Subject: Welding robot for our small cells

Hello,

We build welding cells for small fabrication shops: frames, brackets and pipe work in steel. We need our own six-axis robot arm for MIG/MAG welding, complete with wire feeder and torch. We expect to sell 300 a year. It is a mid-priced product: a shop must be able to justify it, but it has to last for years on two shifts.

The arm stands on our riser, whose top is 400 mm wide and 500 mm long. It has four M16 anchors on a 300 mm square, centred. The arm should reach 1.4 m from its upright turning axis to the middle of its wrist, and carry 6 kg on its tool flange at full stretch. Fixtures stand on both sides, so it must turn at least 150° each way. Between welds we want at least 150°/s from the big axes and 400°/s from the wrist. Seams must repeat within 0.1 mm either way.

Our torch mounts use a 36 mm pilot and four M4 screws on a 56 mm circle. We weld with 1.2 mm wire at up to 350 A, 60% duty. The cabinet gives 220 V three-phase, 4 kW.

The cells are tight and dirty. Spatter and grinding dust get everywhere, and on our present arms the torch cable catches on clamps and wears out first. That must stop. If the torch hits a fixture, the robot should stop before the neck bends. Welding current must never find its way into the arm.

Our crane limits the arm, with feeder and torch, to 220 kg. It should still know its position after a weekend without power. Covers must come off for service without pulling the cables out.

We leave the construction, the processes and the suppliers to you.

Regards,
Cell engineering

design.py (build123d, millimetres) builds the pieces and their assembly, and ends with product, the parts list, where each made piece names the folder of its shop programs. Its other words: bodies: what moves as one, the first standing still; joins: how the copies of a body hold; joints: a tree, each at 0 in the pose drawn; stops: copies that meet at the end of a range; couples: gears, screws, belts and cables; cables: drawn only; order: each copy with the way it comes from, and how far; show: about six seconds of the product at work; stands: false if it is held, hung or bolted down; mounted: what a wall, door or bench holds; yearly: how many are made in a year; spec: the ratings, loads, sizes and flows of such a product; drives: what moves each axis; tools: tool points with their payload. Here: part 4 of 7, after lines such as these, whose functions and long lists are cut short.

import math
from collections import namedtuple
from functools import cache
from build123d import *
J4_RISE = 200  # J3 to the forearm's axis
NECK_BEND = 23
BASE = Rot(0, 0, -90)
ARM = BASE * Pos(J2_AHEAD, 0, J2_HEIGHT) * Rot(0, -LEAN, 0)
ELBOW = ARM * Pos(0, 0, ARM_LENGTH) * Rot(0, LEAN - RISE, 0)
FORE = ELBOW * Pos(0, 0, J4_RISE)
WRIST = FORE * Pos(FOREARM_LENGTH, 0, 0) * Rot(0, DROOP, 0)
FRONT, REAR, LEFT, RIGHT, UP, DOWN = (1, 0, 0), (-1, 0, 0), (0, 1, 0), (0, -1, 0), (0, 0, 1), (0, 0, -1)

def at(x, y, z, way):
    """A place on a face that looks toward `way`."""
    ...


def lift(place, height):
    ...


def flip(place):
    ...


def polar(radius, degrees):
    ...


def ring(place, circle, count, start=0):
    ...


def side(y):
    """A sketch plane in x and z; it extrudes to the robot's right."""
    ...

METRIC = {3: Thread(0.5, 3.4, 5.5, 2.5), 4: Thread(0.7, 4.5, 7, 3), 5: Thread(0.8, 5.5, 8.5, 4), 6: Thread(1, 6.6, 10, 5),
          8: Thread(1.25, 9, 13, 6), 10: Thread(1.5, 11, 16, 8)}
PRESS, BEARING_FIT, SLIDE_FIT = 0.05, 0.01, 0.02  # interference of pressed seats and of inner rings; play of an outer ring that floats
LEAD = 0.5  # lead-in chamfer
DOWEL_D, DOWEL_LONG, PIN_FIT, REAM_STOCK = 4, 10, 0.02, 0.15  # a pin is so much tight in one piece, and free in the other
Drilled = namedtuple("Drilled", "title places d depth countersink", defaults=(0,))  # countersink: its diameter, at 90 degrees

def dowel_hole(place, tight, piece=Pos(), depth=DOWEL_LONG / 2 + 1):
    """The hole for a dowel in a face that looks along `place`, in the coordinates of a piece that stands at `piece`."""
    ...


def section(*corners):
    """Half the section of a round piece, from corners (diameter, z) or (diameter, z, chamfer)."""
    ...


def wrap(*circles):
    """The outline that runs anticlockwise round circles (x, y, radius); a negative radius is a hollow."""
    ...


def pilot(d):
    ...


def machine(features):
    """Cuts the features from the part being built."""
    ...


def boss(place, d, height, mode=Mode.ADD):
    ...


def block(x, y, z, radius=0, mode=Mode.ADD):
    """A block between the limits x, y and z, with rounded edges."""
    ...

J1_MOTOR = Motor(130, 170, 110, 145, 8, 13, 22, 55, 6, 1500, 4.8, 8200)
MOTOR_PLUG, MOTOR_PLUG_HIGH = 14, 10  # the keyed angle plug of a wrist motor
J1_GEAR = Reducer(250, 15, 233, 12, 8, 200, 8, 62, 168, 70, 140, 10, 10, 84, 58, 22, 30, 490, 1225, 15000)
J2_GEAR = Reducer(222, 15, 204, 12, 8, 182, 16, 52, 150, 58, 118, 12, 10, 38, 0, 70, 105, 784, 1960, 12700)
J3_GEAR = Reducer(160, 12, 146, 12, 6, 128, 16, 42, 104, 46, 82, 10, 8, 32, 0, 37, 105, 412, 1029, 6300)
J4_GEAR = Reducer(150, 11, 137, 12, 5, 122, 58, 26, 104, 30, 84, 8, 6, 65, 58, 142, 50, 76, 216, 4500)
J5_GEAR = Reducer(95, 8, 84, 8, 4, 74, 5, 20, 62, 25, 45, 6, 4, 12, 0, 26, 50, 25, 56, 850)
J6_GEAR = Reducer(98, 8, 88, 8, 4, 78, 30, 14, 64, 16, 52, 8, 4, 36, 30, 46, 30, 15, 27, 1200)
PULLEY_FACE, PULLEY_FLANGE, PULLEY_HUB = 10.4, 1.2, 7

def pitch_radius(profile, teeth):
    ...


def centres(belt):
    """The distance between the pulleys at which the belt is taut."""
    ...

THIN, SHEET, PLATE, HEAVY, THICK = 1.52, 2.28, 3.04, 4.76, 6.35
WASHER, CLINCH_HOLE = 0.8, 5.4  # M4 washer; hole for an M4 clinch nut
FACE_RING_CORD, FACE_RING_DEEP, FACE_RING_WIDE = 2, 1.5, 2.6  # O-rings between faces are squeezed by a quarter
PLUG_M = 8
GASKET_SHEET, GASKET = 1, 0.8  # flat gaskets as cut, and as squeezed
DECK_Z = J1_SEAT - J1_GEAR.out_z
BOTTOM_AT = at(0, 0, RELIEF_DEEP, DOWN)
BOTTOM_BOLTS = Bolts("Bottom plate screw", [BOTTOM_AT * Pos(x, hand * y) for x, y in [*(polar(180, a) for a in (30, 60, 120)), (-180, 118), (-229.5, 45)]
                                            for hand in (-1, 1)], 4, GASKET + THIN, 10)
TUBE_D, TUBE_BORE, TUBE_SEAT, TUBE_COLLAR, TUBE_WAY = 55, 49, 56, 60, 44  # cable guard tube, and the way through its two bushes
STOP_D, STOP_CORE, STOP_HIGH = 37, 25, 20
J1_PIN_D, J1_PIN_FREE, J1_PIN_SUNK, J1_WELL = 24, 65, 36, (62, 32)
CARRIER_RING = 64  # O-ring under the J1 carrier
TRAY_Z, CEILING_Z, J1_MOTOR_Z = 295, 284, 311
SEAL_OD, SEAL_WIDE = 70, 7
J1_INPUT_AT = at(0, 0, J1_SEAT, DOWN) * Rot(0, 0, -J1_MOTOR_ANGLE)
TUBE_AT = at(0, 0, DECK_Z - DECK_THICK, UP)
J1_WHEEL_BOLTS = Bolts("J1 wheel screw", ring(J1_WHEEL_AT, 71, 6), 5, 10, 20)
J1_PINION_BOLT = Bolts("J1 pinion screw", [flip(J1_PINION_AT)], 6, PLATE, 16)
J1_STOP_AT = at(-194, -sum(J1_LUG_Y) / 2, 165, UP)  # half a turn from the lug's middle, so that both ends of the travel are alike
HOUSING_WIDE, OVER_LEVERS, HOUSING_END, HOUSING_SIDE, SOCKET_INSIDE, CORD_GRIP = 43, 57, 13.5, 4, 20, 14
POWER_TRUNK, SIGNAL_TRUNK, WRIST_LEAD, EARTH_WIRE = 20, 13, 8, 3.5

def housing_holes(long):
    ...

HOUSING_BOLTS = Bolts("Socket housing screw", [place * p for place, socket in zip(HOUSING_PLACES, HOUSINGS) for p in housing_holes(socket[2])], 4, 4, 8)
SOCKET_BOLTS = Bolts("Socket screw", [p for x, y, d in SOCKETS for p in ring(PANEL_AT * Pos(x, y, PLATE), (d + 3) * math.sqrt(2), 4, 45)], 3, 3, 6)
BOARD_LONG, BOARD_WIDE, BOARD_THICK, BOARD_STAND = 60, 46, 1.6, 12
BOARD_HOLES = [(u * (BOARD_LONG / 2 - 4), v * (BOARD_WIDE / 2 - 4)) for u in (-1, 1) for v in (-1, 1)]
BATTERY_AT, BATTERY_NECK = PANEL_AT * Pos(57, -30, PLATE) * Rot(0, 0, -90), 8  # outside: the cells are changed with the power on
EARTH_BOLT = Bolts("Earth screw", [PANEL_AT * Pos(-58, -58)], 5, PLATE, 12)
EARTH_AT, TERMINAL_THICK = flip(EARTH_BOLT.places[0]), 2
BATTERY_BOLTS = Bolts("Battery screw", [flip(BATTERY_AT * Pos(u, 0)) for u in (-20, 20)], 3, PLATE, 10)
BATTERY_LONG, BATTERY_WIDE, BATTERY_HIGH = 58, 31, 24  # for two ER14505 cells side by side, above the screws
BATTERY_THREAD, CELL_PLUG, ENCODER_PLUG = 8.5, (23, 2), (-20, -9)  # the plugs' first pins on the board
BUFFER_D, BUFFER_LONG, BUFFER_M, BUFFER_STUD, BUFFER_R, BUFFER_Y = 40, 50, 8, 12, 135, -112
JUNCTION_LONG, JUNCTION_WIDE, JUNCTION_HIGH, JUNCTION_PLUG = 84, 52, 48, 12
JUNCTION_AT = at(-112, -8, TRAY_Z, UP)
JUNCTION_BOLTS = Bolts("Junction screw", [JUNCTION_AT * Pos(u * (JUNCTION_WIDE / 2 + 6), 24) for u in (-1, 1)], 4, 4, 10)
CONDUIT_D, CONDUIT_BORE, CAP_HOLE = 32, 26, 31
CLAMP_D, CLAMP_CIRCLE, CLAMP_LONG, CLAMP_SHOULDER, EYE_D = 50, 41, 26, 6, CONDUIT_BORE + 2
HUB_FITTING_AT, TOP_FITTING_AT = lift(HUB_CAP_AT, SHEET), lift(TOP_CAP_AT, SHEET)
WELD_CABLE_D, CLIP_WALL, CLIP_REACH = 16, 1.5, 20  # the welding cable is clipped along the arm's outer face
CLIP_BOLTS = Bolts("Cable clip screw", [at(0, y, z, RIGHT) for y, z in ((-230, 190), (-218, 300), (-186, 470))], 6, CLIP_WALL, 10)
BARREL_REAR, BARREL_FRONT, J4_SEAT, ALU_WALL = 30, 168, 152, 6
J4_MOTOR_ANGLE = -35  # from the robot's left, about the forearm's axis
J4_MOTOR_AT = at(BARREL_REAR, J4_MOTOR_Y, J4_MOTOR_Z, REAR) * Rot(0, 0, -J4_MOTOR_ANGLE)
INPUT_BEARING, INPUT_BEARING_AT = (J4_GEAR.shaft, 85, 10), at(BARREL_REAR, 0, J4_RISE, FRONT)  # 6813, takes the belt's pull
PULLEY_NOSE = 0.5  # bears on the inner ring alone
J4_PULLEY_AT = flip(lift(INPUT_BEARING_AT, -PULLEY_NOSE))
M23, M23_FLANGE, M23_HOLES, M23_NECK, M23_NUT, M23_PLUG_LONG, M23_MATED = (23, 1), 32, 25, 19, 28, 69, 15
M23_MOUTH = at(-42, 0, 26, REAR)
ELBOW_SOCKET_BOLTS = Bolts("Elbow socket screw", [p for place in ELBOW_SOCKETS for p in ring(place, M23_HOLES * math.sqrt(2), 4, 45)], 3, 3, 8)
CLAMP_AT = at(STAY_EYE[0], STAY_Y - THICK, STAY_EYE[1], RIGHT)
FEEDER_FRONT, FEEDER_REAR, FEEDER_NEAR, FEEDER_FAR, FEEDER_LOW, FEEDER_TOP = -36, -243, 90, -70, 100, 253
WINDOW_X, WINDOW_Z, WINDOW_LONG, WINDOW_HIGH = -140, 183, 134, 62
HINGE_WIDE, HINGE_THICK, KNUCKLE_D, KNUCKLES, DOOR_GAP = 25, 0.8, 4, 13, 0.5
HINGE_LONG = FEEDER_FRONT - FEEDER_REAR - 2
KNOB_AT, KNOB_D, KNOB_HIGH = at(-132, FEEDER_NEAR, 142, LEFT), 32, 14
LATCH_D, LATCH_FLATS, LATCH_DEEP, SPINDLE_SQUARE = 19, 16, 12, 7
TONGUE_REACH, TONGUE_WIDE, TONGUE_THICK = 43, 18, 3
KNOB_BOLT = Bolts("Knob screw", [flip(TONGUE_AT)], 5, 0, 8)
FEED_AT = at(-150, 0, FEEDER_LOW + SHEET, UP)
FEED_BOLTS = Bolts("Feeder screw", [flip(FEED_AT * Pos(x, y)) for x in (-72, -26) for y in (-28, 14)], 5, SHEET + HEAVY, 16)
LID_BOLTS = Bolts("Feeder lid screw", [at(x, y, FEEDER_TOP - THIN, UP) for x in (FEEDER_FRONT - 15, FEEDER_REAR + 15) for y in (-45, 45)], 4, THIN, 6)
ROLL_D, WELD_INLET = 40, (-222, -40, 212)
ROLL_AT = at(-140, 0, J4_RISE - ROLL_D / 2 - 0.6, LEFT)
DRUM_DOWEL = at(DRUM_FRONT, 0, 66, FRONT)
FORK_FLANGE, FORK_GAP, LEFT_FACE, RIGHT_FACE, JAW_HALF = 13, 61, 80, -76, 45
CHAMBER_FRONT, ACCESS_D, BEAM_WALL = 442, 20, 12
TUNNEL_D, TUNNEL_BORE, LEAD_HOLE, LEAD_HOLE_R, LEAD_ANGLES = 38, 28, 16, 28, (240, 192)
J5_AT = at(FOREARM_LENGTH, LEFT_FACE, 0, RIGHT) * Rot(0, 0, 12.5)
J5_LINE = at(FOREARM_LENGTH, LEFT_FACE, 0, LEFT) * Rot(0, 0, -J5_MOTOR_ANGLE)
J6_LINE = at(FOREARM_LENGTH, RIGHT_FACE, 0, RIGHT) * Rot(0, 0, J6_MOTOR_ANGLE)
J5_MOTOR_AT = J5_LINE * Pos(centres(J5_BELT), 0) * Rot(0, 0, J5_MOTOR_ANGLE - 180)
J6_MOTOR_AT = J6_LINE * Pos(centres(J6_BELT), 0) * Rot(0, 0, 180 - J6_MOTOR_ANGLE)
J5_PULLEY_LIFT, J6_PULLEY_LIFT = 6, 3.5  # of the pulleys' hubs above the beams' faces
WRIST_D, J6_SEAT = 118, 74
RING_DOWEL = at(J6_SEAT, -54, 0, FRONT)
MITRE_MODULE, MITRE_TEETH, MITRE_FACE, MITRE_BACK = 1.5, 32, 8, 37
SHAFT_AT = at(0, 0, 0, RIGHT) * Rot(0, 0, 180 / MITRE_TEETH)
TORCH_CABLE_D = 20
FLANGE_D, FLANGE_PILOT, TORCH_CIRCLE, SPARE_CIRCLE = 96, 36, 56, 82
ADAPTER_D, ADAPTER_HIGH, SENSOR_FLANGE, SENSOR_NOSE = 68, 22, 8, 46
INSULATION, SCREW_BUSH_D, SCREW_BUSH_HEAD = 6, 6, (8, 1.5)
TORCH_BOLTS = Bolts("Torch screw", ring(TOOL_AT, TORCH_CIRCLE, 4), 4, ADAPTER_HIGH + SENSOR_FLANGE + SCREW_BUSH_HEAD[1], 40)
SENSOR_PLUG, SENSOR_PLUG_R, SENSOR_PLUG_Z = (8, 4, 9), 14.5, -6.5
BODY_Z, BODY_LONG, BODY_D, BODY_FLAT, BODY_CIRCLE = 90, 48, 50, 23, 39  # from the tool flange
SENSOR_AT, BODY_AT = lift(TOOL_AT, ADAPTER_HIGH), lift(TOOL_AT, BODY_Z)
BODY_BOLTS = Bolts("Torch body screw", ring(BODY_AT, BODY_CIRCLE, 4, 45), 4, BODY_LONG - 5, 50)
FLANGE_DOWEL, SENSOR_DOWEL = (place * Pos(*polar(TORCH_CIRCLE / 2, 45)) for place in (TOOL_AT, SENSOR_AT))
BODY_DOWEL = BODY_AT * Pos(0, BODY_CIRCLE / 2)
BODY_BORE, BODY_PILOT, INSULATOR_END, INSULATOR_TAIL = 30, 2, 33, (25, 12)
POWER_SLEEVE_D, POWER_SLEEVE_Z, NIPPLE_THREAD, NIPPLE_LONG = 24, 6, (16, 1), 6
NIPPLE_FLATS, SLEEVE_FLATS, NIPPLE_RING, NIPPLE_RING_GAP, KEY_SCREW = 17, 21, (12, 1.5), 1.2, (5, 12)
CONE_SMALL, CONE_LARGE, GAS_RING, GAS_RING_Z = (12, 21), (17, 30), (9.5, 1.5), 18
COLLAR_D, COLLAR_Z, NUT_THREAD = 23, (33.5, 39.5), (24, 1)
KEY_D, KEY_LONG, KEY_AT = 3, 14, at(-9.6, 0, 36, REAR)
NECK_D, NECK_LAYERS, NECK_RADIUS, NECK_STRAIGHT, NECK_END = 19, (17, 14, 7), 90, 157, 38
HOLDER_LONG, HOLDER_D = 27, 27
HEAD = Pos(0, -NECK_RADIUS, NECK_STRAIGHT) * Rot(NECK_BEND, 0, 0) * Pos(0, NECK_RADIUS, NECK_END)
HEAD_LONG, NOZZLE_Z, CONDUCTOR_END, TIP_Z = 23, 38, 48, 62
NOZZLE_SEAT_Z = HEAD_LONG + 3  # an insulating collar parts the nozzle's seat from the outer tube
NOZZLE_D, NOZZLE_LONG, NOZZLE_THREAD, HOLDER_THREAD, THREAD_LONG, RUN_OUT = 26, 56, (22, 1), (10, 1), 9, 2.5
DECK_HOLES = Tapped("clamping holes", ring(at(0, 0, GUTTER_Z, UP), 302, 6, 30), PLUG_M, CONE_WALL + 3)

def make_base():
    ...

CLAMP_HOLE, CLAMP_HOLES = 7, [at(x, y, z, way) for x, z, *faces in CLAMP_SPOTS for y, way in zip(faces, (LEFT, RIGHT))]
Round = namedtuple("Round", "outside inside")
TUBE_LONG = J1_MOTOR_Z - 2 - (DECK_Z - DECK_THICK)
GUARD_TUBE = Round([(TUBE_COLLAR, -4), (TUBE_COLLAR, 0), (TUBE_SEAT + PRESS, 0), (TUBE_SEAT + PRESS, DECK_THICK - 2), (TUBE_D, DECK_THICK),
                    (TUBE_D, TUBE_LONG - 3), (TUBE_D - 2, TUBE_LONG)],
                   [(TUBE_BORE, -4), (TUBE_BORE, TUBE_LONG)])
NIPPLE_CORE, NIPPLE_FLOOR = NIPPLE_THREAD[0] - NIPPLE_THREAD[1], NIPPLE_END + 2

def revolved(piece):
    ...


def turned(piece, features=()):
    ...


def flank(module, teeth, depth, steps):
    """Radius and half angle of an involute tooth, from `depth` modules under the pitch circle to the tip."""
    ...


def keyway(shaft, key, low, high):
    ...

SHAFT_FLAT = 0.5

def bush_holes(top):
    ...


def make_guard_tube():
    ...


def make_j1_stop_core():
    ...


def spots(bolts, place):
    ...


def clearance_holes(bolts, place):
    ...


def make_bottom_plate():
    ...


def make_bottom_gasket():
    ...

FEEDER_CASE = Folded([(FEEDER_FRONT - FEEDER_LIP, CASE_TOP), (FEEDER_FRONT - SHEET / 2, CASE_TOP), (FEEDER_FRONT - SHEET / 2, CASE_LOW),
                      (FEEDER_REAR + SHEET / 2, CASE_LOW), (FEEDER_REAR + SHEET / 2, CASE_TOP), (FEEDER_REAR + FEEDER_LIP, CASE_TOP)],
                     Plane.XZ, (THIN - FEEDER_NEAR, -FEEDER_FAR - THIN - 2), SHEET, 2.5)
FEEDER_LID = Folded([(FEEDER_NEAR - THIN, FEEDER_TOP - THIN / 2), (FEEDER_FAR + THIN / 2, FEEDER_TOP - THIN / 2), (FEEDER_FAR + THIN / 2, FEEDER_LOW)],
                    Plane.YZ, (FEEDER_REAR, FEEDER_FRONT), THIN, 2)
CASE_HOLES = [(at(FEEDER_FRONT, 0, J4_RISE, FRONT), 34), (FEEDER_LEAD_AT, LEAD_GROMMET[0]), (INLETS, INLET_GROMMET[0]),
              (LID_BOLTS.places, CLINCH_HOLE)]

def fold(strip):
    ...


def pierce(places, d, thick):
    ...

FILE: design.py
def make_feeder_case():
    with BuildPart() as case:
        fold(FEEDER_CASE)
        pierce(FEED_BOLTS.places, METRIC[FEED_BOLTS.m].clear, SHEET)
        for place, d in CASE_HOLES:
            pierce(place, d, SHEET)
        with BuildSketch(Plane.XY.offset(FEEDER_LOW)):  # slot for the latch's tongue
            with Locations((KNOB_AT.position.X, FEEDER_NEAR - LATCH_DEEP - TONGUE_THICK + 0.1)):
                SlotOverall(48, 2 * TONGUE_THICK)
        extrude(amount=SHEET, mode=Mode.SUBTRACT)
    return case.part


def make_feeder_lid():
    with BuildPart() as lid:
        fold(FEEDER_LID)
        pierce(LID_BOLTS.places, METRIC[LID_BOLTS.m].clear, THIN)
    return lid.part


PANE_THICK, PANE_LAP = 2, 4
DOOR_AT = at(0, FEEDER_NEAR, 0, RIGHT)  # the door's sketch lies in x and z
KNOB_XZ = KNOB_AT.position.X, KNOB_AT.position.Z


def window_outline(lap):
    """The window runs round the knob."""
    with BuildSketch(mode=Mode.PRIVATE) as outline:
        with Locations((WINDOW_X, WINDOW_Z)):
            RectangleRounded(WINDOW_LONG + 2 * lap, WINDOW_HIGH + 2 * lap, 10 + lap)
        with Locations(KNOB_XZ):
            Circle(KNOB_D / 2 + 5 - lap, mode=Mode.SUBTRACT)
        fillet(outline.vertices().sort_by_distance(KNOB_XZ)[:2], 3)
    return outline.sketch


def latch_section(play=0):
    with BuildSketch(mode=Mode.PRIVATE) as flats:
        Circle(LATCH_D / 2 + play)
        Rectangle(LATCH_FLATS + 2 * play, 2 * LATCH_D, mode=Mode.INTERSECT)
    return flats.sketch


def make_feeder_door():
    with BuildPart() as door:
        with BuildSketch():
            with Locations((FEEDER_REAR, FEEDER_LOW)):
                RectangleRounded(FEEDER_FRONT - FEEDER_REAR, FEEDER_TOP - FEEDER_LOW - DOOR_GAP, 2, align=Align.MIN)
            add(window_outline(0), mode=Mode.SUBTRACT)
            with Locations(KNOB_XZ):
                add(latch_section(0.15), mode=Mode.SUBTRACT)
        extrude(amount=THIN)
    return door.part


def make_feeder_window():
    with BuildPart() as pane:
        extrude(window_outline(PANE_LAP), amount=PANE_THICK, dir=UP)
    return pane.part


def make_battery_board():
    """Feeds the six encoders from the back-up cells."""
    with BuildPart() as board:
        with BuildSketch():
            Rectangle(BOARD_LONG, BOARD_WIDE)
            with Locations(BOARD_HOLES):
                Circle(1.6, mode=Mode.SUBTRACT)
        extrude(amount=BOARD_THICK)
    return board.part


# ================================================================ bought pieces
def hex_socket(key, top, depth):
    with BuildSketch(Plane.XY.offset(top)) as socket:
        RegularPolygon(key / 2, 6, major_radius=False)
    extrude(socket.sketch, amount=-depth, mode=Mode.SUBTRACT)


@cache
def make_cap_screw(m, length):
    with BuildPart() as screw:
        revolve(section((0, -length), (m, -length), (m, 0), (METRIC[m].head, 0), (METRIC[m].head, m, m / 10), (0, m)), Axis.Z)
        hex_socket(METRIC[m].key, m, m / 2)
    return screw.part


def make_hex_bolt(m, length):
    with BuildPart() as bolt:
        with BuildSketch():
            RegularPolygon(METRIC[m].head / 2, 6, major_radius=False)
        extrude(amount=round(2 * m / 3, 1))
        boss(flip(Pos()), m, length)
    return bolt.part


@cache
def make_set_screw(m, length):
    with BuildPart() as screw:
        boss(Pos(0, 0, -length), m, length)
        hex_socket(m / 2, 0, m / 2.5)
    return screw.part


@cache
def make_ring(bore, outer, high):
    return turned(Round([(outer, 0), (outer, high)], [(bore, 0), (bore, high)]))


def make_bearing_ring(size, outer):
    bore, od, wide = size
    race = bore + (od - bore) / 3
    return make_ring(race + 0.2, od, wide) if outer else make_ring(bore, race - 0.2, wide)


def make_lip_seal(bore=TUBE_D, od=SEAL_OD, wide=SEAL_WIDE):
    return turned(Round([(od, 0, 0.4), (od, wide, 0.4)],
                        [(od - 3, 0), (od - 3, wide - 2), (bore + 4, wide - 2), (bore + 4, 1), (bore - 1.2, 2), (bore + 2, wide)]))


O_RING_CORD, O_RING_Z = 2.5, -4.5


def make_o_ring(gear):
    with BuildPart() as o_ring:
        Torus(gear.body / 2 - 2 + O_RING_CORD / 2, O_RING_CORD / 2)
    return o_ring.part


def make_face_ring(bore, cord=FACE_RING_CORD):
    with BuildPart() as o_ring:
        Torus((bore + cord) / 2, cord / 2)
    return o_ring.part


def make_buffer(long=BUFFER_LONG):
    """A polyurethane buffer on a steel foot, with its stud."""
    return turned(Round([(BUFFER_M, -BUFFER_STUD), (BUFFER_M, 0), (BUFFER_D, 0), (BUFFER_D, long, 3)], [(0, -BUFFER_STUD), (0, long)]))


@cache
def make_pin(d=DOWEL_D, long=DOWEL_LONG):
    return turned(Round([(d, 0, d / 10), (d, long, d / 10)], [(0, 0), (0, long)]))


def make_clinch_nut():
    return turned(Round([(CLINCH_HOLE, -0.9), (CLINCH_HOLE, 0), (7.9, 0), (7.9, 2)], [(4, -0.9), (4, 2)]))


def make_earth_nut():
    with BuildPart() as nut:
        with BuildSketch():
            RegularPolygon(4, 6, major_radius=False)
            Circle(EARTH_BOLT.m / 2, mode=Mode.SUBTRACT)
        extrude(amount=4.7)
    return nut.part


CLIP_EYE = at(-CLIP_REACH, 0, WELD_CABLE_D / 2 + CLIP_WALL, LEFT)


def make_cable_clip():
    with BuildPart() as clip:
        block((-CLIP_REACH, 8), (-7.5, 7.5), (0, CLIP_WALL - 0.1))
        boss(Pos(), 12, CLIP_WALL)
        boss(lift(CLIP_EYE, -7.5), WELD_CABLE_D + 2 * CLIP_WALL - 0.2, 15)
        boss(lift(CLIP_EYE, -7.5), WELD_CABLE_D, 15, Mode.SUBTRACT)
        pierce(Pos(), METRIC[CLIP_BOLTS.m].clear, CLIP_WALL)
    return clip.part


def make_grommet(hole, wall, bore):
    lip = hole + 4
    return turned(Round([(lip, -2, 0.8), (lip, 0), (hole, 0), (hole, wall), (lip, wall), (lip, wall + 3, 1)], [(bore, -2), (bore, wall + 3)]))


def make_eye_grommet():
    """Keeps the leads off the edge of the stay's eye."""
    return turned(Round([(EYE_D + 0.4, -THICK), (EYE_D + 0.4, 0), (EYE_D + 4, 0), (EYE_D + 4, 2, 0.6)], [(EYE_D - 2, -THICK), (EYE_D - 2, 2, 1)]))


def make_tube_bush():
    """A flared mouth for the guard tube."""
    return turned(Round([(TUBE_BORE + 0.4, -14, 1), (TUBE_BORE + 0.4, 0), (TUBE_D - 1, 0), (TUBE_D - 1, 3, LEAD)], [(TUBE_WAY, -14), (TUBE_WAY, 3, 3)]))


def make_hole_plug():
    return turned(Round([(ACCESS_D + 0.3, -5, 1), (ACCESS_D + 0.3, 0), (ACCESS_D + 4, 0), (ACCESS_D + 4, 2, 1)], [(0, -5), (0, 2)]))


def make_stopper(bore=0):
    """It shuts one of the arm's clamp holes; a cable tie passes through the outer ones."""
    return turned(Round([(CLAMP_HOLE + 0.3, -7, 1), (CLAMP_HOLE + 0.3, -1)], [(bore, -7), (bore, -1)]))


def make_lead_grommet():
    return turned(Round([(LEAD_HOLE + 0.3, -10, 1), (LEAD_HOLE + 0.3, 0), (LEAD_HOLE + 4, 0), (LEAD_HOLE + 4, 2, 1)],
                        [(WRIST_LEAD, -10), (WRIST_LEAD, 2, 1)]))


def outlets(motor):
    """The ends of the keyed plugs for a motor's power lead and encoder lead; the small motors have one plug for both."""
    high = 0.34 * motor.frame if motor.frame > 100 else 0.16 * motor.frame if motor.frame > 60 else MOTOR_PLUG_HIGH
    return [Pos(motor.frame / 2 + high, 0, share * motor.frame - motor.length) * Rot(0, 90, 0) for share in (0.42, 0.15)[:1 + (motor.frame > 60)]]


def motor_rooms(motor):
    """The z of the brake's two ends; the rotor lies before it and the encoder behind."""
    return 0.45 * motor.frame - motor.length, 0.24 * motor.frame - motor.length


@cache
def make_motor_case(motor):
    frame, (brake_front, brake_rear) = motor.frame, motor_rooms(motor)
    notch, cap = motor.circle / math.sqrt(8) - METRIC[motor.m].head / 2 - 1.5, 0.07 * frame
    with BuildPart() as case:
        with BuildSketch():
            RectangleRounded(frame, frame, 0.06 * frame)
        extrude(amount=-motor.flange)
        with BuildSketch(Plane.XY.offset(-motor.flange)) as stator:  # the corners are fluted for the screws
            Rectangle(frame, 2 * notch)
            Rectangle(2 * notch, frame)
            chamfer([v for v in stator.vertices() if max(abs(v.X), abs(v.Y)) > notch + 0.1], 0.03 * frame)
        extrude(amount=motor.flange + cap - motor.length)
        with BuildSketch(Plane.XY.offset(cap - motor.length)):  # encoder cap
            if frame > 100:
                Circle(0.48 * frame)
                with Locations((0, 0.25 * frame)):
                    RectangleRounded(0.6 * frame, 0.49 * frame, 0.03 * frame)
            else:
                diagonal = motor.circle - METRIC[motor.m].head + 1
                Rectangle(frame - 1, frame - 1)
                Rectangle(diagonal - 2, diagonal - 2, rotation=45, mode=Mode.INTERSECT)
        extrude(amount=-cap)
        if frame > 100:  # the heads of the tie screws
            with Locations(flip(Pos(0, 0, cap - motor.length))):
                with GridLocations(0.89 * frame, 0.56 * frame, 2, 2):
                    add(make_cap_screw(4, 4))
        boss(Pos(), pilot(motor.pilot), 5 if frame > 60 else 2.5)
        for outlet in outlets(motor):
            boss(flip(outlet), 0.2 * frame if frame > 60 else MOTOR_PLUG, outlet.position.X - frame / 2 + 1)
        with PolarLocations(motor.circle / 2, 4, 45):
            Cylinder(METRIC[motor.m].clear / 2, 2 * motor.flange, mode=Mode.SUBTRACT)
        revolve(section((0, 6), (motor.shaft + 3.1, 6), (motor.shaft + 3.1, -motor.flange - 2), (0.5 * frame + 1, -motor.flange - 2),
                        (0.5 * frame + 1, brake_front + 3), (motor.shaft + 3.1, brake_front + 3),
                        (motor.shaft + 3.1, brake_front), (0.7 * frame, brake_front), (0.7 * frame, brake_rear), (0.45 * frame, brake_rear),
                        (0.45 * frame, 3 - motor.length), (0, 3 - motor.length)), Axis.Z, mode=Mode.SUBTRACT)
    return case.part


@cache
def make_motor_rotor(motor):
    (brake_front, _), neck, shoulder = motor_rooms(motor), motor.shaft + 3, 7 if motor.frame > 60 else 3
    with BuildPart() as rotor:
        revolve(section((0, 5 - motor.length), (neck, 5 - motor.length), (neck, brake_front + 3.1), (0.5 * motor.frame, brake_front + 3.1),
                        (0.5 * motor.frame, -motor.flange - 2.1),
                        (neck, -motor.flange - 2.1), (neck, shoulder), (motor.shaft, shoulder), (motor.shaft, motor.reach, LEAD),
                        (0, motor.reach)), Axis.Z)
        block((0, motor.shaft / 2 + 0.41 * motor.key), (-motor.key / 2, motor.key / 2), (shoulder + 4, motor.reach - 2))
        if motor == J1_MOTOR:
            boss(Pos(0, 0, motor.reach - 16), J1_PINION_BOLT.m, 16, Mode.SUBTRACT)
    return rotor.part


def make_motor_brake(motor):
    front, rear = motor_rooms(motor)
    return turned(Round([(0.7 * motor.frame, rear), (0.7 * motor.frame, front)], [(motor.shaft + 3.5, rear), (motor.shaft + 3.5, front)]))


def make_motor_encoder(motor):
    rear, front = 4 - motor.length, motor_rooms(motor)[1]
    return turned(Round([(0.45 * motor.frame, rear), (0.45 * motor.frame, front)], [(motor.shaft + 3.5, rear), (motor.shaft + 3.5, front)]))


def cycloidal(gear):
    return gear in (J1_GEAR, J2_GEAR, J3_GEAR)


def main_bearing(gear):
    """Bore, outer diameter and width of a cycloidal reducer's two angular-contact bearings."""
    return gear.out_d - 8, gear.out_d + 12, 10


@cache
def make_reducer_case(gear):
    body, rear = pilot(gear.body), -gear.back
    if cycloidal(gear):
        groove = [(body, O_RING_Z - 1.7), (gear.body - 4, O_RING_Z - 1.7), (gear.body - 4, O_RING_Z + 1.7), (body, O_RING_Z + 1.7)]
        inside = [(main_bearing(gear)[1], rear), (main_bearing(gear)[1], gear.nose)]
    else:
        groove = []
        inside = [(gear.shaft + 0.1, rear), (gear.shaft + 0.1, rear + 4), (gear.out_d + 4, rear + 4), (gear.out_d + 4, gear.nose - 9),
                  (gear.out_d + 0.06, gear.nose - 9), (gear.out_d + 0.06, gear.nose)]
    outside = [(body, rear, 0.8), *groove, (body, 0), (gear.od, 0), (gear.od, gear.flange), (body, gear.flange), (body, gear.nose, 0.8)]
    return turned(Round(outside, inside), [Drilled("case screws", ring(Pos(0, 0, gear.flange), gear.circle, gear.count), METRIC[gear.m].clear,
                                                   gear.flange + 1)])


@cache
def make_reducer_output(gear):
    face, journal, hub = pilot(gear.out_d), main_bearing(gear)[0] - 0.06, gear.shaft + 0.1
    with BuildPart() as output:
        if cycloidal(gear):  # the carrier: two flanges joined by posts
            revolved(Round([(journal, gear.nose - 21), (journal, gear.nose - 9), (face, gear.nose - 9), (face, gear.out_z, 0.8)],
                           [(hub, gear.nose - 21), (hub, gear.nose - 9.9), (gear.bore, gear.nose - 9.9), (gear.bore, gear.out_z)]))
            revolved(Round([(journal, 1 - gear.back), (journal, 13 - gear.back)], [(hub, 1 - gear.back), (hub, 13 - gear.back)]))
            for post in carrier_posts(gear):
                boss(lift(post, 12 - gear.back), 0.12 * gear.out_d, gear.nose + gear.back - 32)
        else:  # the flexspline's cup on the output disc
            revolved(Round([(face, 5 - gear.back), (face, gear.out_z, LEAD)],
                           [(face - 2, 5 - gear.back), (face - 2, gear.nose - 9.9), (gear.bore, gear.nose - 9.9), (gear.bore, gear.out_z)]))
        for place in ring(Pos(0, 0, gear.out_z), gear.out_circle, gear.out_count):
            boss(flip(place), gear.out_m, output_depth(gear), Mode.SUBTRACT)
    return output.part


def output_depth(gear):
    return 1.7 * gear.out_m + 1.2


def carrier_posts(gear):
    return ring(Pos(), (gear.shaft + gear.out_d) / 2, 6)


@cache
def make_reducer_discs(gear):
    low, high = 13 - gear.back, gear.nose - 21
    with BuildPart() as discs:
        middle, rim = (low + high) / 2, main_bearing(gear)[1] - 1
        revolved(Round([(rim, low), (rim, middle - 0.5), (rim - 8, middle - 0.5), (rim - 8, middle + 0.5), (rim, middle + 0.5), (rim, high)],
                       [(gear.shaft + 7, low), (gear.shaft + 7, high)]))
        for post in carrier_posts(gear):
            boss(lift(post, low), 0.12 * gear.out_d, high - low, Mode.SUBTRACT)
    return discs.part


def main_bearing_places(place, gear):
    return [lift(place, 2 - gear.back), lift(place, gear.nose - 20)]


def make_output_seal(gear):
    return make_lip_seal(gear.out_d, main_bearing(gear)[1], SEAL_WIDE)


def input_threads(gear):
    return J1_WHEEL_BOLTS.seen_from(J1_INPUT_AT) if gear == J1_GEAR else None


@cache
def make_reducer_input(gear, motor=None):
    """The input shaft: keyed onto a coaxial motor, or with a free end for a gear or pulley."""
    rear, front = -gear.tail, gear.nose - 10
    with BuildPart() as shaft:
        revolved(Round([(gear.shaft - 0.02, rear, LEAD), (gear.shaft - 0.02, front)], [(gear.bore, rear), (gear.bore, front)]))
        if cycloidal(gear):  # the eccentrics, between the carrier's flanges
            revolved(Round([(gear.shaft + 6, 13.05 - gear.back), (gear.shaft + 6, gear.nose - 21.05)],
                           [(gear.shaft - 1, 13.05 - gear.back), (gear.shaft - 1, gear.nose - 21.05)]))
        else:  # wave generator
            revolved(Round([(gear.out_d - 2.4, 5.5 - gear.back), (gear.out_d - 2.4, 13.5 - gear.back)],
                           [(gear.shaft - 1, 5.5 - gear.back), (gear.shaft - 1, 13.5 - gear.back)]))
        if motor:
            boss(Pos(0, 0, rear), motor.shaft + 0.02, motor.reach - 6, Mode.SUBTRACT)
            keyway(motor.shaft, motor.key, rear, rear + motor.reach - 6)
        if gear == J5_GEAR:
            block((0, gear.shaft / 2 + 1.5), (-2, 2), (rear + 2, -gear.back - 3))
        if gear == J4_GEAR:  # the flat for the pulley's screw; the bearing's shoulder, with a grease thrower behind it
            bearing, seat = BARREL_REAR - J4_SEAT, BARREL_REAR - J4_SEAT + INPUT_BEARING[2]
            block((-8, 8), (-gear.shaft, SHAFT_FLAT - gear.shaft / 2), (rear + 1, bearing - 1), 0, Mode.SUBTRACT)
            revolved(Round([(gear.shaft + 4, seat), (gear.shaft + 4, seat + PULLEY_NOSE), (gear.shaft + 11, seat + PULLEY_NOSE),
                            (gear.shaft + 11, seat + 2)], [(gear.shaft - 1, seat), (gear.shaft - 1, seat + 2)]))
        if gear == J6_GEAR:  # the flat for the mitre wheel's screw
            block((-5, 5), (gear.shaft / 2 - SHAFT_FLAT, gear.shaft), (rear + 1, rear + 8), 0, Mode.SUBTRACT)
        if bolts := input_threads(gear):
            for place in bolts.places:
                boss(flip(place), bolts.m, bolts.length - bolts.grip + 2, Mode.SUBTRACT)
    return shaft.part


def belt_slope(belt):
    return math.asin((pitch_radius(belt.profile, belt.driven) - pitch_radius(belt.profile, belt.driver)) / centres(belt))

def belt_point(belt, s, out):
    """The point s along the belt, clockwise from the top of the driven pulley, and `out` outside its pitch line."""
    r1, r2, span, a = pitch_radius(belt.profile, belt.driven), pitch_radius(belt.profile, belt.driver), centres(belt), belt_slope(belt)
    run, bend = span * math.cos(a), r2 * (math.pi - 2 * a)
    if s < run:
        return (r1 + out) * math.sin(a) + s * math.cos(a), (r1 + out) * math.cos(a) - s * math.sin(a)
    if s < run + bend:
        x, y = polar(r2 + out, math.degrees(math.pi / 2 - a - (s - run) / r2))
        return span + x, y
    if (s := s - run - bend) < run:
        return span + (r2 + out) * math.sin(a) - s * math.cos(a), -(r2 + out) * math.cos(a) - s * math.sin(a)
    return polar(r1 + out, math.degrees(a - math.pi / 2 - (s - run) / r1))


def make_belt(belt):
    pitch, width, back, land, depth = belt.profile
    tooth = [(-0.3 * pitch, -land), (-0.14 * pitch, -land - depth), (0.14 * pitch, -land - depth), (0.3 * pitch, -land)]
    r1, r2 = (pitch_radius(belt.profile, n) + back for n in (belt.driven, belt.driver))
    with BuildPart() as loop:
        teeth = Wire.make_polygon([belt_point(belt, (k + 0.5) * pitch + s, out) for k in range(belt.teeth) for s, out in tooth])
        band = Face(wrap((0, 0, r1), (centres(belt), 0, r2)).outer_wire(), [teeth])
        extrude(Pos(0, 0, -width / 2) * band, amount=width, dir=UP, clean=False)
    return loop.part


def groove_angle(belt, line, pulley, driver):
    """The angle on a pulley at which a tooth of its belt lies."""
    pitch = belt.profile.pitch
    s = (math.ceil(centres(belt) / pitch) + 1.5) * pitch if driver else (belt.teeth - 1.5) * pitch
    tooth = (pulley.inverse() * line * Pos(*belt_point(belt, s, 0))).position
    return math.degrees(math.atan2(tooth.Y, tooth.X))


def make_pulley(belt, line, place, driver, bore, key=0):
    """An HTD pulley; its hub, with a set screw along y, stands on z = 0. A driven pulley has no outer flange, so that the belt slides on."""
    (pitch, _, _, land, depth), teeth, hub = belt.profile, belt.driver if driver else belt.driven, PULLEY_HUB
    rim, high = pitch_radius(belt.profile, teeth) - land - 0.05, PULLEY_FACE + 2 * PULLEY_FLANGE
    with BuildPart() as pulley:
        with BuildSketch(Plane.XY.offset(hub)):
            Circle(rim)
            with PolarLocations(rim, teeth, groove_angle(belt, line, place, driver)):
                Polygon((1, 0.4 * pitch), (-depth - 0.1, 0.21 * pitch), (-depth - 0.1, -0.21 * pitch), (1, -0.4 * pitch), align=None,
                        mode=Mode.SUBTRACT)
        extrude(amount=high)
        for z in (hub, hub + high - PULLEY_FLANGE)[:1 + driver]:
            boss(Pos(0, 0, z), 2 * rim + 4, PULLEY_FLANGE)
        boss(Pos(), bore + 13, hub)
        boss(at(0, 0, hub / 2, LEFT), 4, bore + 7, Mode.SUBTRACT)
        if bore == J4_GEAR.shaft:
            boss(flip(Pos()), bore + 4, PULLEY_NOSE)
        boss(Pos(0, 0, -1), bore, hub + high + 1, Mode.SUBTRACT)
        if key:
            keyway(bore, key, -1, hub + high)
    return pulley.part


MITRE_SET_Z = 32.5


def make_mitre_gear(bore, seat, hub):
    """A mitre gear with its cone's apex at the origin."""
    radius, lean = MITRE_MODULE * MITRE_TEETH / 2, math.sqrt(0.5)
    inner = 1 - MITRE_FACE * lean / radius

    def on_cone(height, across, share):
        return share * (radius + height * lean), share * across, share * (radius - height * lean)

    half = [(r * math.cos(a) - radius / lean, r * math.sin(a)) for r, a in flank(MITRE_MODULE, MITRE_TEETH / lean, 1.5, 3)]
    outline = half + [(h, -w) for h, w in half[::-1]]
    tooth = Solid.make_loft([Wire.make_polygon([on_cone(h, w, share) for h, w in outline]) for share in (inner + 0.003, 0.997)], ruled=True)
    toe, heel, back = on_cone(-1.25 * MITRE_MODULE, 0, inner), on_cone(-1.25 * MITRE_MODULE, 0, 1), on_cone(-1.8 * MITRE_MODULE, 0, 1)
    nose = on_cone(-1.8 * MITRE_MODULE, 0, inner)
    step = [(bore, J6_SEAT - J6_GEAR.tail), (seat, J6_SEAT - J6_GEAR.tail)] * (seat != bore)
    with BuildPart() as gear:
        revolved(Round([(2 * p[0], p[2]) for p in (nose, toe, heel, back)] + [(hub, back[2]), (hub, MITRE_BACK)],
                       [(bore, nose[2]), *step, (seat, MITRE_BACK)]))
        with PolarLocations(0, MITRE_TEETH):
            add(tooth)
        boss(at(0, 0, MITRE_SET_Z, LEFT), 4, hub, Mode.SUBTRACT)
    return gear.part


def make_socket(d):
    """A keyed flange socket on the connector plate."""
    with BuildPart() as socket:
        with BuildSketch():
            RectangleRounded(d + 10, d + 10, 3)
            with PolarLocations((d + 3) * math.sqrt(0.5), 4, 45):
                Circle(METRIC[3].clear / 2, mode=Mode.SUBTRACT)
        extrude(amount=SOCKET_BOLTS.grip)
        boss(Pos(0, 0, -20), d - 2, 42)
        boss(Pos(0, 0, 8), d - 6, 14, Mode.SUBTRACT)
        block((-1, 1), (d / 2 - 4, d / 2 - 2), (8, 22))
    return socket.part


def make_socket_housing(long):
    """A bulkhead housing with its keyed insert and two locking levers, and behind it the cord grip of the trunk."""
    insert = long - 2 * HOUSING_END - 1, HOUSING_WIDE - 2 * HOUSING_SIDE - 1
    with BuildPart() as housing:
        with BuildSketch():
            RectangleRounded(long, HOUSING_WIDE, 4)
            with Locations(housing_holes(long)):
                Circle(METRIC[HOUSING_BOLTS.m].clear / 2, mode=Mode.SUBTRACT)
        extrude(amount=HOUSING_BOLTS.grip)
        with BuildSketch():
            RectangleRounded(long - 20, HOUSING_WIDE, 4)
        extrude(amount=29)
        with BuildSketch():
            RectangleRounded(*insert, 2)
        extrude(amount=-SOCKET_INSIDE)
        boss(at(0, 0, -SOCKET_INSIDE, DOWN), 30, CORD_GRIP)
        pivot, grip = (long / 2 - 24, 10), (long / 2 + 4, 34)
        with BuildPart(mode=Mode.PRIVATE) as lever:
            with BuildSketch(side(OVER_LEVERS / 2 - 1), side(4 - OVER_LEVERS / 2)):
                add(wrap((*pivot, 6), (*grip, 5), (pivot[0], 38, 5)))
            extrude(amount=3)
            for x, z in (pivot, grip):
                boss(at(x, -OVER_LEVERS / 2, z, LEFT), 7, OVER_LEVERS)
        with PolarLocations(0, 2):
            add(lever.part)
        with BuildSketch(Plane.XY.offset(29)):
            RectangleRounded(*insert, 2)
            with Locations((0, insert[1] / 2)):
                Rectangle(4, 5, mode=Mode.SUBTRACT)
        extrude(amount=-14, mode=Mode.SUBTRACT)
    return housing.part


def make_battery():
    with BuildPart() as pack:
        block((-BATTERY_LONG / 2, BATTERY_LONG / 2), (-BATTERY_WIDE / 2, BATTERY_WIDE / 2), (0, BATTERY_HIGH), 2)
        boss(flip(Pos()), BATTERY_NECK, PLATE + 3)
        for place in BATTERY_BOLTS.seen_from(BATTERY_AT).places:
            boss(flip(place), BATTERY_BOLTS.m, BATTERY_THREAD, Mode.SUBTRACT)
    return pack.part


# the junction's plugs, each with a cord grip: place, and diameter of the lead
JUNCTION_PLUGS = {"power": (at(-8, -14, JUNCTION_HIGH, UP), POWER_TRUNK), "signal": (at(-8, 16, JUNCTION_HIGH, UP), SIGNAL_TRUNK),
                  "J1": (at(-12, JUNCTION_LONG / 2, 24, LEFT), 9), "J1 encoder": (at(12, JUNCTION_LONG / 2, 24, LEFT), 6),
                  "J2": (at(JUNCTION_WIDE / 2, -28, 32, FRONT), 10), "J2 encoder": (at(JUNCTION_WIDE / 2, -8, 32, FRONT), 6),
                  "conduit": (at(0, -JUNCTION_LONG / 2, 24, RIGHT), CONDUIT_D)}


def make_junction():
    """A box of keyed plugs where the harness branches, with a gland for the shoulder conduit."""
    long, wide = JUNCTION_LONG, JUNCTION_WIDE
    with BuildPart() as junction:
        block((-wide / 2, wide / 2), (-long / 2, long / 2), (0, JUNCTION_HIGH), 1.5)
        with BuildSketch():
            add(wrap(*[(*spot, 7) for spot in spots(JUNCTION_BOLTS, JUNCTION_AT)]))
            clearance_holes(JUNCTION_BOLTS, JUNCTION_AT)
        extrude(amount=JUNCTION_BOLTS.grip)
        for place, d in JUNCTION_PLUGS.values():
            boss(place, d + 8, JUNCTION_PLUG)
            boss(place, d, JUNCTION_PLUG, Mode.SUBTRACT)
    return junction.part


def make_elbow_socket():
    nose = lift(M23_MOUTH, M23_MOUTH.position.X)
    with BuildPart() as socket:
        with BuildSketch():
            RectangleRounded(M23_FLANGE, M23_FLANGE, 3)
            with GridLocations(M23_HOLES, M23_HOLES, 2, 2):
                Circle(METRIC[ELBOW_SOCKET_BOLTS.m].clear / 2, mode=Mode.SUBTRACT)
        extrude(amount=ELBOW_SOCKET_BOLTS.grip)
        block(*[(-M23_NECK / 2, M23_NECK / 2)] * 2, (0, nose.position.Z + M23[0] / 2), 2.5)
        boss(nose, M23_NECK - 1, -M23_MOUTH.position.X)
        boss(flip(M23_MOUTH), M23[0], 25)
    return socket.part


def make_elbow_plug():
    """Coupling nut, body and cord grip."""
    return turned(Round([(M23_NUT, 0, 1), (M23_NUT, 24, 1), (M23_NUT - 3, 24), (M23_NUT - 3, M23_PLUG_LONG - 14, 2), (18, M23_PLUG_LONG - 14),
                         (18, M23_PLUG_LONG, 2)], [(M23[0], 0), (M23[0], M23_MATED), (0, M23_MATED), (0, M23_PLUG_LONG)]))


def make_hinge_leaf(door):
    """Half a piano hinge along z: the lid's leaf, with the pin, lies toward -x, the door's toward -y."""
    pitch, radius = HINGE_LONG / KNUCKLES, KNUCKLE_D / 2
    along, across = (-HINGE_WIDE / 2, 0), (-radius, HINGE_THICK - radius)
    with BuildPart() as leaf:
        block(*((across, along) if door else (along, across)), (0, HINGE_LONG))
        boss(Pos(), KNUCKLE_D, HINGE_LONG)
        for k in range(1 - door, KNUCKLES, 2):
            boss(Pos(0, 0, k * pitch - 0.2), KNUCKLE_D + 2, pitch + 0.4, Mode.SUBTRACT)
        boss(Pos(), radius + 0.1 * door, HINGE_LONG, Mode.SUBTRACT if door else Mode.ADD)
    return leaf.part


def make_latch_housing():
    with BuildPart() as housing:
        boss(Pos(), KNOB_D - 6, 3)
        extrude(latch_section(), amount=LATCH_DEEP - 0.2, dir=DOWN)
        boss(Pos(0, 0, -LATCH_DEEP), 10.1, LATCH_DEEP + 3, Mode.SUBTRACT)
    return housing.part


def make_latch_nut():
    with BuildPart() as nut:
        with BuildSketch():
            RegularPolygon(11, 6, major_radius=False)
            Circle(LATCH_D / 2, mode=Mode.SUBTRACT)
        extrude(amount=4)
    return nut.part


def make_feeder_knob():
    """A dished knob with a bar to grip, on its spindle."""
    tongue = -LATCH_DEEP - TONGUE_THICK
    with BuildPart() as knob:
        revolve(section((0, -LATCH_DEEP), (10, -LATCH_DEEP), (10, 3.1), (KNOB_D, 3.1, LEAD), (KNOB_D, KNOB_HIGH, 1), (KNOB_D - 5, KNOB_HIGH),
                        (KNOB_D - 9, 7), (0, 7)), Axis.Z)
        block((-2.5, 2.5), (2 - KNOB_D / 2, KNOB_D / 2 - 2), (6, KNOB_HIGH))
        block(*[(-SPINDLE_SQUARE / 2, SPINDLE_SQUARE / 2)] * 2, (tongue + 0.3, -LATCH_DEEP))
        boss(Pos(0, 0, tongue), KNOB_BOLT.m, KNOB_BOLT.length + 2, Mode.SUBTRACT)
    return knob.part


def make_latch_tongue():
    with BuildPart() as tongue:
        with BuildSketch():
            add(wrap((0, 0, TONGUE_WIDE / 2), (0, TONGUE_REACH - TONGUE_WIDE / 2, TONGUE_WIDE / 2)))
            Rectangle(SPINDLE_SQUARE + 0.1, SPINDLE_SQUARE + 0.1, mode=Mode.SUBTRACT)
        extrude(amount=TONGUE_THICK)
        chamfer(tongue.faces().sort_by(Axis.Z)[-1].outer_wire().edges(), LEAD)
    return tongue.part


def make_feed_unit():
    """The wire drive: frame, 24 V geared motor, pressure arm with its roll, wire guides, gas valve and torch socket."""
    floor, roll = FEED_AT.position.Z, ROLL_AT.position
    with BuildPart() as unit:
        block((FEEDER_REAR + 12, -100), (-52, 22), (floor, floor + 12))
        block((FEEDER_REAR + 12, FEEDER_FRONT - 30), (-22, -12), (floor, J4_RISE + 38))
        block((roll.X - 26, roll.X + 26), (-58, -22), (roll.Z - 48, roll.Z + 24), 4)  # worm gearbox
        boss(at(roll.X - 26, -43, roll.Z - 26, REAR), 42, 66)  # motor
        boss(at(roll.X, -12, J4_RISE + 14.6, LEFT), 28, 18)  # pressure roll
        block((roll.X - 50, roll.X + 40), (-12, 8), (J4_RISE + 26, J4_RISE + 36), 2)  # pressure arm
        boss(at(roll.X + 34, 0, J4_RISE + 4, UP), 14, 38)  # its spring adjuster
        for x0, x1 in ((FEEDER_REAR + 12, roll.X - 26), (roll.X + 26, FEEDER_FRONT - 30)):  # wire guides
            block((x0, x1), (-12, 7), (J4_RISE - 7, J4_RISE + 7))
        boss(at(FEEDER_FRONT - 32, 0, J4_RISE, FRONT), 30, 26)  # torch socket
        x, y, z = WELD_INLET
        block((x, x + 36), (y - 13, -21), (z - 13, z + 13), 2)  # welding terminal with the gas valve
        boss(at(FEEDER_REAR, 0, J4_RISE, FRONT), 2, 202, Mode.SUBTRACT)
        boss(lift(ROLL_AT, -40), 10.1, 40, Mode.SUBTRACT)
        for place in FEED_BOLTS.places:
            boss(flip(place), FEED_BOLTS.m, 11, Mode.SUBTRACT)
    return unit.part


def make_feed_roll():
    return turned(Round([(10, -39.9), (10, -11.9), (ROLL_D - 10, -11.9), (ROLL_D - 10, -6), (ROLL_D, -6), (ROLL_D, -0.7), (ROLL_D - 1.4, 0),
                         (ROLL_D, 0.7), (ROLL_D, 6), (18, 6), (18, 14, 1)], [(0, -39.9), (0, 14)]))


SENSOR_LONG, SENSOR_PLUG_AT = BODY_Z - ADAPTER_HIGH, Pos(0, SENSOR_PLUG_R, SENSOR_PLUG_Z)
SCREW_BUSH_LONG, TORCH_DOWEL_LONG = SENSOR_FLANGE + ADAPTER_HIGH - INSULATION + 1, ADAPTER_HIGH + DOWEL_LONG


def make_screw_bush():
    (head, high), long = SCREW_BUSH_HEAD, SCREW_BUSH_LONG
    return turned(Round([(SCREW_BUSH_D, -long), (SCREW_BUSH_D, 0), (head, 0), (head, high)], [(TORCH_BOLTS.m + 0.2, -long), (TORCH_BOLTS.m + 0.2, high)]))


def make_sensor_plug():
    with BuildPart() as plug:
        with BuildSketch():
            RectangleRounded(*SENSOR_PLUG[:2], 1)
        extrude(amount=SENSOR_PLUG[2])
    return plug.part


def make_collision_sensor():
    nose, pilot_d = SENSOR_LONG - SENSOR_FLANGE, pilot(BODY_BORE)
    with BuildPart() as sensor:
        revolved(Round([(pilot(FLANGE_PILOT), -2.5, LEAD), (pilot(FLANGE_PILOT), 0), (66, 0), (66, SENSOR_FLANGE), (46, SENSOR_FLANGE), (46, 42, 2),
                        (34, 42), (34, nose), (SENSOR_NOSE, nose, LEAD), (SENSOR_NOSE, SENSOR_LONG), (pilot_d, SENSOR_LONG),
                        (pilot_d, SENSOR_LONG + BODY_PILOT, 0.3)],
                       [(22, -2.5), (22, 42), (INSULATOR_TAIL[0], 42), (INSULATOR_TAIL[0], SENSOR_LONG + BODY_PILOT)]))
        add(make_sensor_plug().moved(SENSOR_PLUG_AT), mode=Mode.SUBTRACT)
        machine([bush_holes(SENSOR_FLANGE), BODY_BOLTS.seen_from(SENSOR_AT).tapped(SENSOR_FLANGE), dowel_hole(flip(SENSOR_DOWEL), False, SENSOR_AT),
                 dowel_hole(BODY_DOWEL, False, SENSOR_AT)])
    return sensor.part


def make_torch_boot():
    long, ribs = SENSOR_LONG - 0.6, [(7, 78), (21, 75), (35, 69), (49, 61), (61, 55)]
    with BuildPart() as boot:
        with BuildSketch(Plane.XZ):
            with BuildLine():
                waist = [(36, 0.6), *[((d0 + d1) / 4 - 3, (z0 + z1) / 2) for (z0, d0), (z1, d1) in zip(ribs, ribs[1:])], (BODY_D / 2, long)]
                for (z, d), start, end in zip(ribs, waist, waist[1:]):
                    ThreePointArc(start, (d / 2, z), end)
                Polyline(waist[-1], (SENSOR_NOSE / 2 - 0.9, long), (SENSOR_NOSE / 2 - 0.9, long - 4), (23.5, long - 5), (23.5, 54), (27, 42), (33, 14),
                         (33, 8.2), (31.3, 7), (31.3, 0.6), waist[0])
            make_face()
        revolve(axis=Axis.Z)
    return boot.part


def make_cable_nipple():
    """The brass end of the torch cable, screwed tight against the power sleeve; liner and gas pass through it."""
    rear, end, nose, spigot = -POWER_SLEEVE_Z, POWER_SLEEVE_Z + NIPPLE_LONG, NIPPLE_FLOOR - NIPPLE_RING_GAP, NIPPLE_RING[0] - 0.5
    with BuildPart() as nipple:
        revolved(Round([(TORCH_CABLE_D, rear), (TORCH_CABLE_D, POWER_SLEEVE_Z), (NIPPLE_THREAD[0], POWER_SLEEVE_Z), (NIPPLE_THREAD[0], end, LEAD),
                        (NIPPLE_CORE - 0.2, end), (NIPPLE_CORE - 0.2, nose), (spigot, nose), (spigot, nose + 1)],
                       [(NECK_LAYERS[-1], rear), (NECK_LAYERS[-1], nose + 1)]))
        for x in ((-TORCH_CABLE_D, -NIPPLE_FLATS / 2), (NIPPLE_FLATS / 2, TORCH_CABLE_D)):
            block(x, (-TORCH_CABLE_D, TORCH_CABLE_D), (rear, POWER_SLEEVE_Z - 3), 0, Mode.SUBTRACT)
    return nipple.part


def neck_layer(outer, bore, start, end):
    """One of the neck's tubes, from `start` in the torch body to `end` in the neck's head."""
    with BuildLine(Plane.YZ) as path:
        Line((0, start), (0, NECK_STRAIGHT))
        arc = CenterArc((-NECK_RADIUS, NECK_STRAIGHT), NECK_RADIUS, 0, NECK_BEND)
        PolarLine(arc @ 1, NECK_END + end, 90 + NECK_BEND)
    with BuildSketch(Plane.XY.offset(start)) as wall:
        Circle(outer / 2)
        Circle(bore / 2, mode=Mode.SUBTRACT)
    sweep(wall.sketch, path.line)


def make_torch_neck():
    """The outer tube, which carries no current, with its keyed collar and its head."""
    bore, (collar, shoulder) = NECK_LAYERS[0], COLLAR_Z
    with BuildPart() as neck:
        neck_layer(NECK_D, bore, collar, 0)
        revolved(Round([(pilot(COLLAR_D), collar, LEAD), (pilot(COLLAR_D), shoulder)], [(bore, collar), (bore, shoulder)]))
        add(turned(Round([(NOZZLE_D, 0, 1), (NOZZLE_D, HEAD_LONG, 1)], [(bore, 0), (bore, HEAD_LONG)])).moved(HEAD))
        block((-COLLAR_D, -NECK_D / 2), (-(KEY_D + PIN_FIT) / 2, (KEY_D + PIN_FIT) / 2), (collar, shoulder), 0, Mode.SUBTRACT)
    return neck.part


def make_neck_insulation():
    (outer, bore, _), start = NECK_LAYERS, CONE_LARGE[1] + 0.5
    with BuildPart() as insulation:
        neck_layer(outer, bore, start, CONDUCTOR_END)
        revolved(Round([(NECK_D, start), (NECK_D, COLLAR_Z[0])], [(bore, start), (bore, COLLAR_Z[0])]))
    return insulation.part


def make_neck_conductor():
    (_, outer, bore), start, nose, root = NECK_LAYERS, CONE_LARGE[1] + 0.5, CONE_SMALL[0] - 0.1, GAS_RING[0]
    with BuildPart() as conductor:
        neck_layer(outer, bore, start, CONDUCTOR_END)
        revolved(Round([(nose, GAS_RING_Z - 2.5, 0.3), (nose, GAS_RING_Z - 1), (root, GAS_RING_Z - 1), (root, GAS_RING_Z + 1), (nose, GAS_RING_Z + 1),
                        (nose, CONE_SMALL[1]), CONE_SMALL, CONE_LARGE, (CONE_LARGE[0], start)], [(bore, GAS_RING_Z - 2.5), (bore, start)]))
        boss(flip(lift(HEAD, CONDUCTOR_END)), HOLDER_THREAD[0], THREAD_LONG + 2, Mode.SUBTRACT)
        boss(flip(lift(HEAD, CONDUCTOR_END)), HOLDER_THREAD[0] + 0.4, RUN_OUT, Mode.SUBTRACT)
    return conductor.part


def make_neck_holder():
    """The neck's captive nut, with two flats."""
    grip, end = BODY_LONG + 0.5, BODY_LONG + HOLDER_LONG
    with BuildPart() as nut:
        revolved(Round([(NUT_THREAD[0], COLLAR_Z[1], LEAD), (NUT_THREAD[0], grip), (HOLDER_D, grip, LEAD), (HOLDER_D, end - 7), (HOLDER_D - 4, end)],
                       [(NECK_D + 0.04, COLLAR_Z[1]), (NECK_D + 0.04, end)]))
        for x in ((-HOLDER_D, -12), (12, HOLDER_D)):
            block(x, (-HOLDER_D, HOLDER_D), (grip + 5, end), 0, Mode.SUBTRACT)
    return nut.part


def make_nozzle_seat():
    return make_ring(NECK_LAYERS[0] - PRESS, NOZZLE_THREAD[0], NOZZLE_Z + THREAD_LONG - NOZZLE_SEAT_Z)


def make_nozzle_insulator():
    """Keeps spatter from bridging tip holder and nozzle."""
    d, bore = NOZZLE_THREAD[0], NECK_LAYERS[0] + 0.4
    return turned(Round([(d, THREAD_LONG), (d, 26)], [(bore, THREAD_LONG), (bore, 26)]))


def make_nozzle():
    d = NOZZLE_THREAD[0]
    return turned(Round([(NOZZLE_D, 0, LEAD), (NOZZLE_D, 26), (19, NOZZLE_LONG)], [(d, 0), (d, 26), (21, 26), (15, 45), (15, NOZZLE_LONG)]))


def make_contact_tip():
    return turned(Round([(6, -7), (6, 0), (8, 0), (8, 22), (5, 28)], [(1.4, -7), (1.4, 28)]))


# ================================================================ assembly
PULLEY_MIDDLE = PULLEY_FLANGE + PULLEY_FACE / 2
J4_BELT_AT = lift(J4_PULLEY_AT, PULLEY_HUB + PULLEY_MIDDLE) * Rot(0, 0, -J4_MOTOR_ANGLE)
J5_BELT_AT = lift(J5_LINE, J5_PULLEY_LIFT + PULLEY_HUB + PULLEY_MIDDLE)
J6_BELT_AT = lift(J6_LINE, J6_PULLEY_LIFT + PULLEY_HUB + PULLEY_MIDDLE)
J4_DRIVER_AT = flip(lift(J4_MOTOR_AT, BARREL_REAR - J4_BELT_AT.position.X + PULLEY_MIDDLE + PULLEY_HUB))
J5_DRIVER_AT, J5_PULLEY_AT = lift(J5_MOTOR_AT, J5_PULLEY_LIFT), flip(lift(J5_AT, -J5_PULLEY_LIFT))
J6_DRIVER_AT, J6_PULLEY_AT = lift(J6_MOTOR_AT, J6_PULLEY_LIFT), lift(SHAFT_AT, J6_PULLEY_LIFT - RIGHT_FACE)
J4_CASE_AT, J5_CASE_AT, J6_CASE_AT = J4_MOTOR_AT * Rot(0, 0, 90), J5_MOTOR_AT, J6_MOTOR_AT * Rot(0, 0, 90)
SEAL_AT = at(0, 0, CEILING_Z + 0.5, UP)
TUBE_MOUTHS = [flip(lift(TUBE_AT, GUARD_TUBE.outside[0][1])), lift(TUBE_AT, TUBE_LONG)]
FITTINGS = [ELBOW * CLAMP_AT, ARM * HUB_FITTING_AT, ARM * TOP_FITTING_AT]
DOWELS = [FORE * DRUM_DOWEL, WRIST * RING_DOWEL, WRIST * BODY_DOWEL]


def screws(frame, bolts):
    return [frame * head * make_cap_screw(bolts.m, bolts.length) for head in bolts.heads]


def hub_screw(place, radius, z=PULLEY_HUB / 2, length=6):
    """The M4 set screw in a hub, with its tip on the shaft."""
    return place * at(0, radius + length, z, LEFT) * make_set_screw(4, length)


def face_ring(frame, place, bore):
    return frame * lift(place, -FACE_RING_DEEP / 2) * make_face_ring(bore)


def squeezed(face):
    """The place of a flat gasket that lies on a face."""
    return lift(face, (GASKET - GASKET_SHEET) / 2)


def on_plate(bolts):
    return [lift(p, HEAVY) for p in bolts.places]


def each(frame, places, piece):
    return [frame * place * piece for place in places]


if __name__ == "__main__":
    plug = make_set_screw(PLUG_M, 8)
    washer, clinch_nut, terminal = make_ring(4.3, 9, WASHER), make_clinch_nut(), make_ring(5.3, 10, TERMINAL_THICK)
    assembly = Compound(children=[
        BASE * make_base(),  # Base-1
        face_ring(BASE, at(0, 0, DECK_Z, UP), CARRIER_RING + 1),  # J1 carrier O-ring-1
        BASE * TUBE_AT * make_guard_tube(),  # Guard tube-1
        *each(BASE, TUBE_MOUTHS, make_tube_bush()),  # Tube bush
        BASE * lift(J1_STOP_AT, J1_PIN_FREE - STOP_HIGH) * make_ring(J1_PIN_D - 0.4, STOP_D, STOP_HIGH),  # J1 stop-1
        BASE * J1_STOP_AT * make_j1_stop_core(),  # J1 stop core-1
        *each(BASE, DECK_HOLES.places, plug),  # Deck plug
        BASE * squeezed(BOTTOM_AT) * make_bottom_gasket(),  # Bottom gasket-1
        BASE * lift(BOTTOM_AT, GASKET) * make_bottom_plate(),  # Bottom plate-1
        *screws(BASE, BOTTOM_BOLTS),  # Bottom plate screw
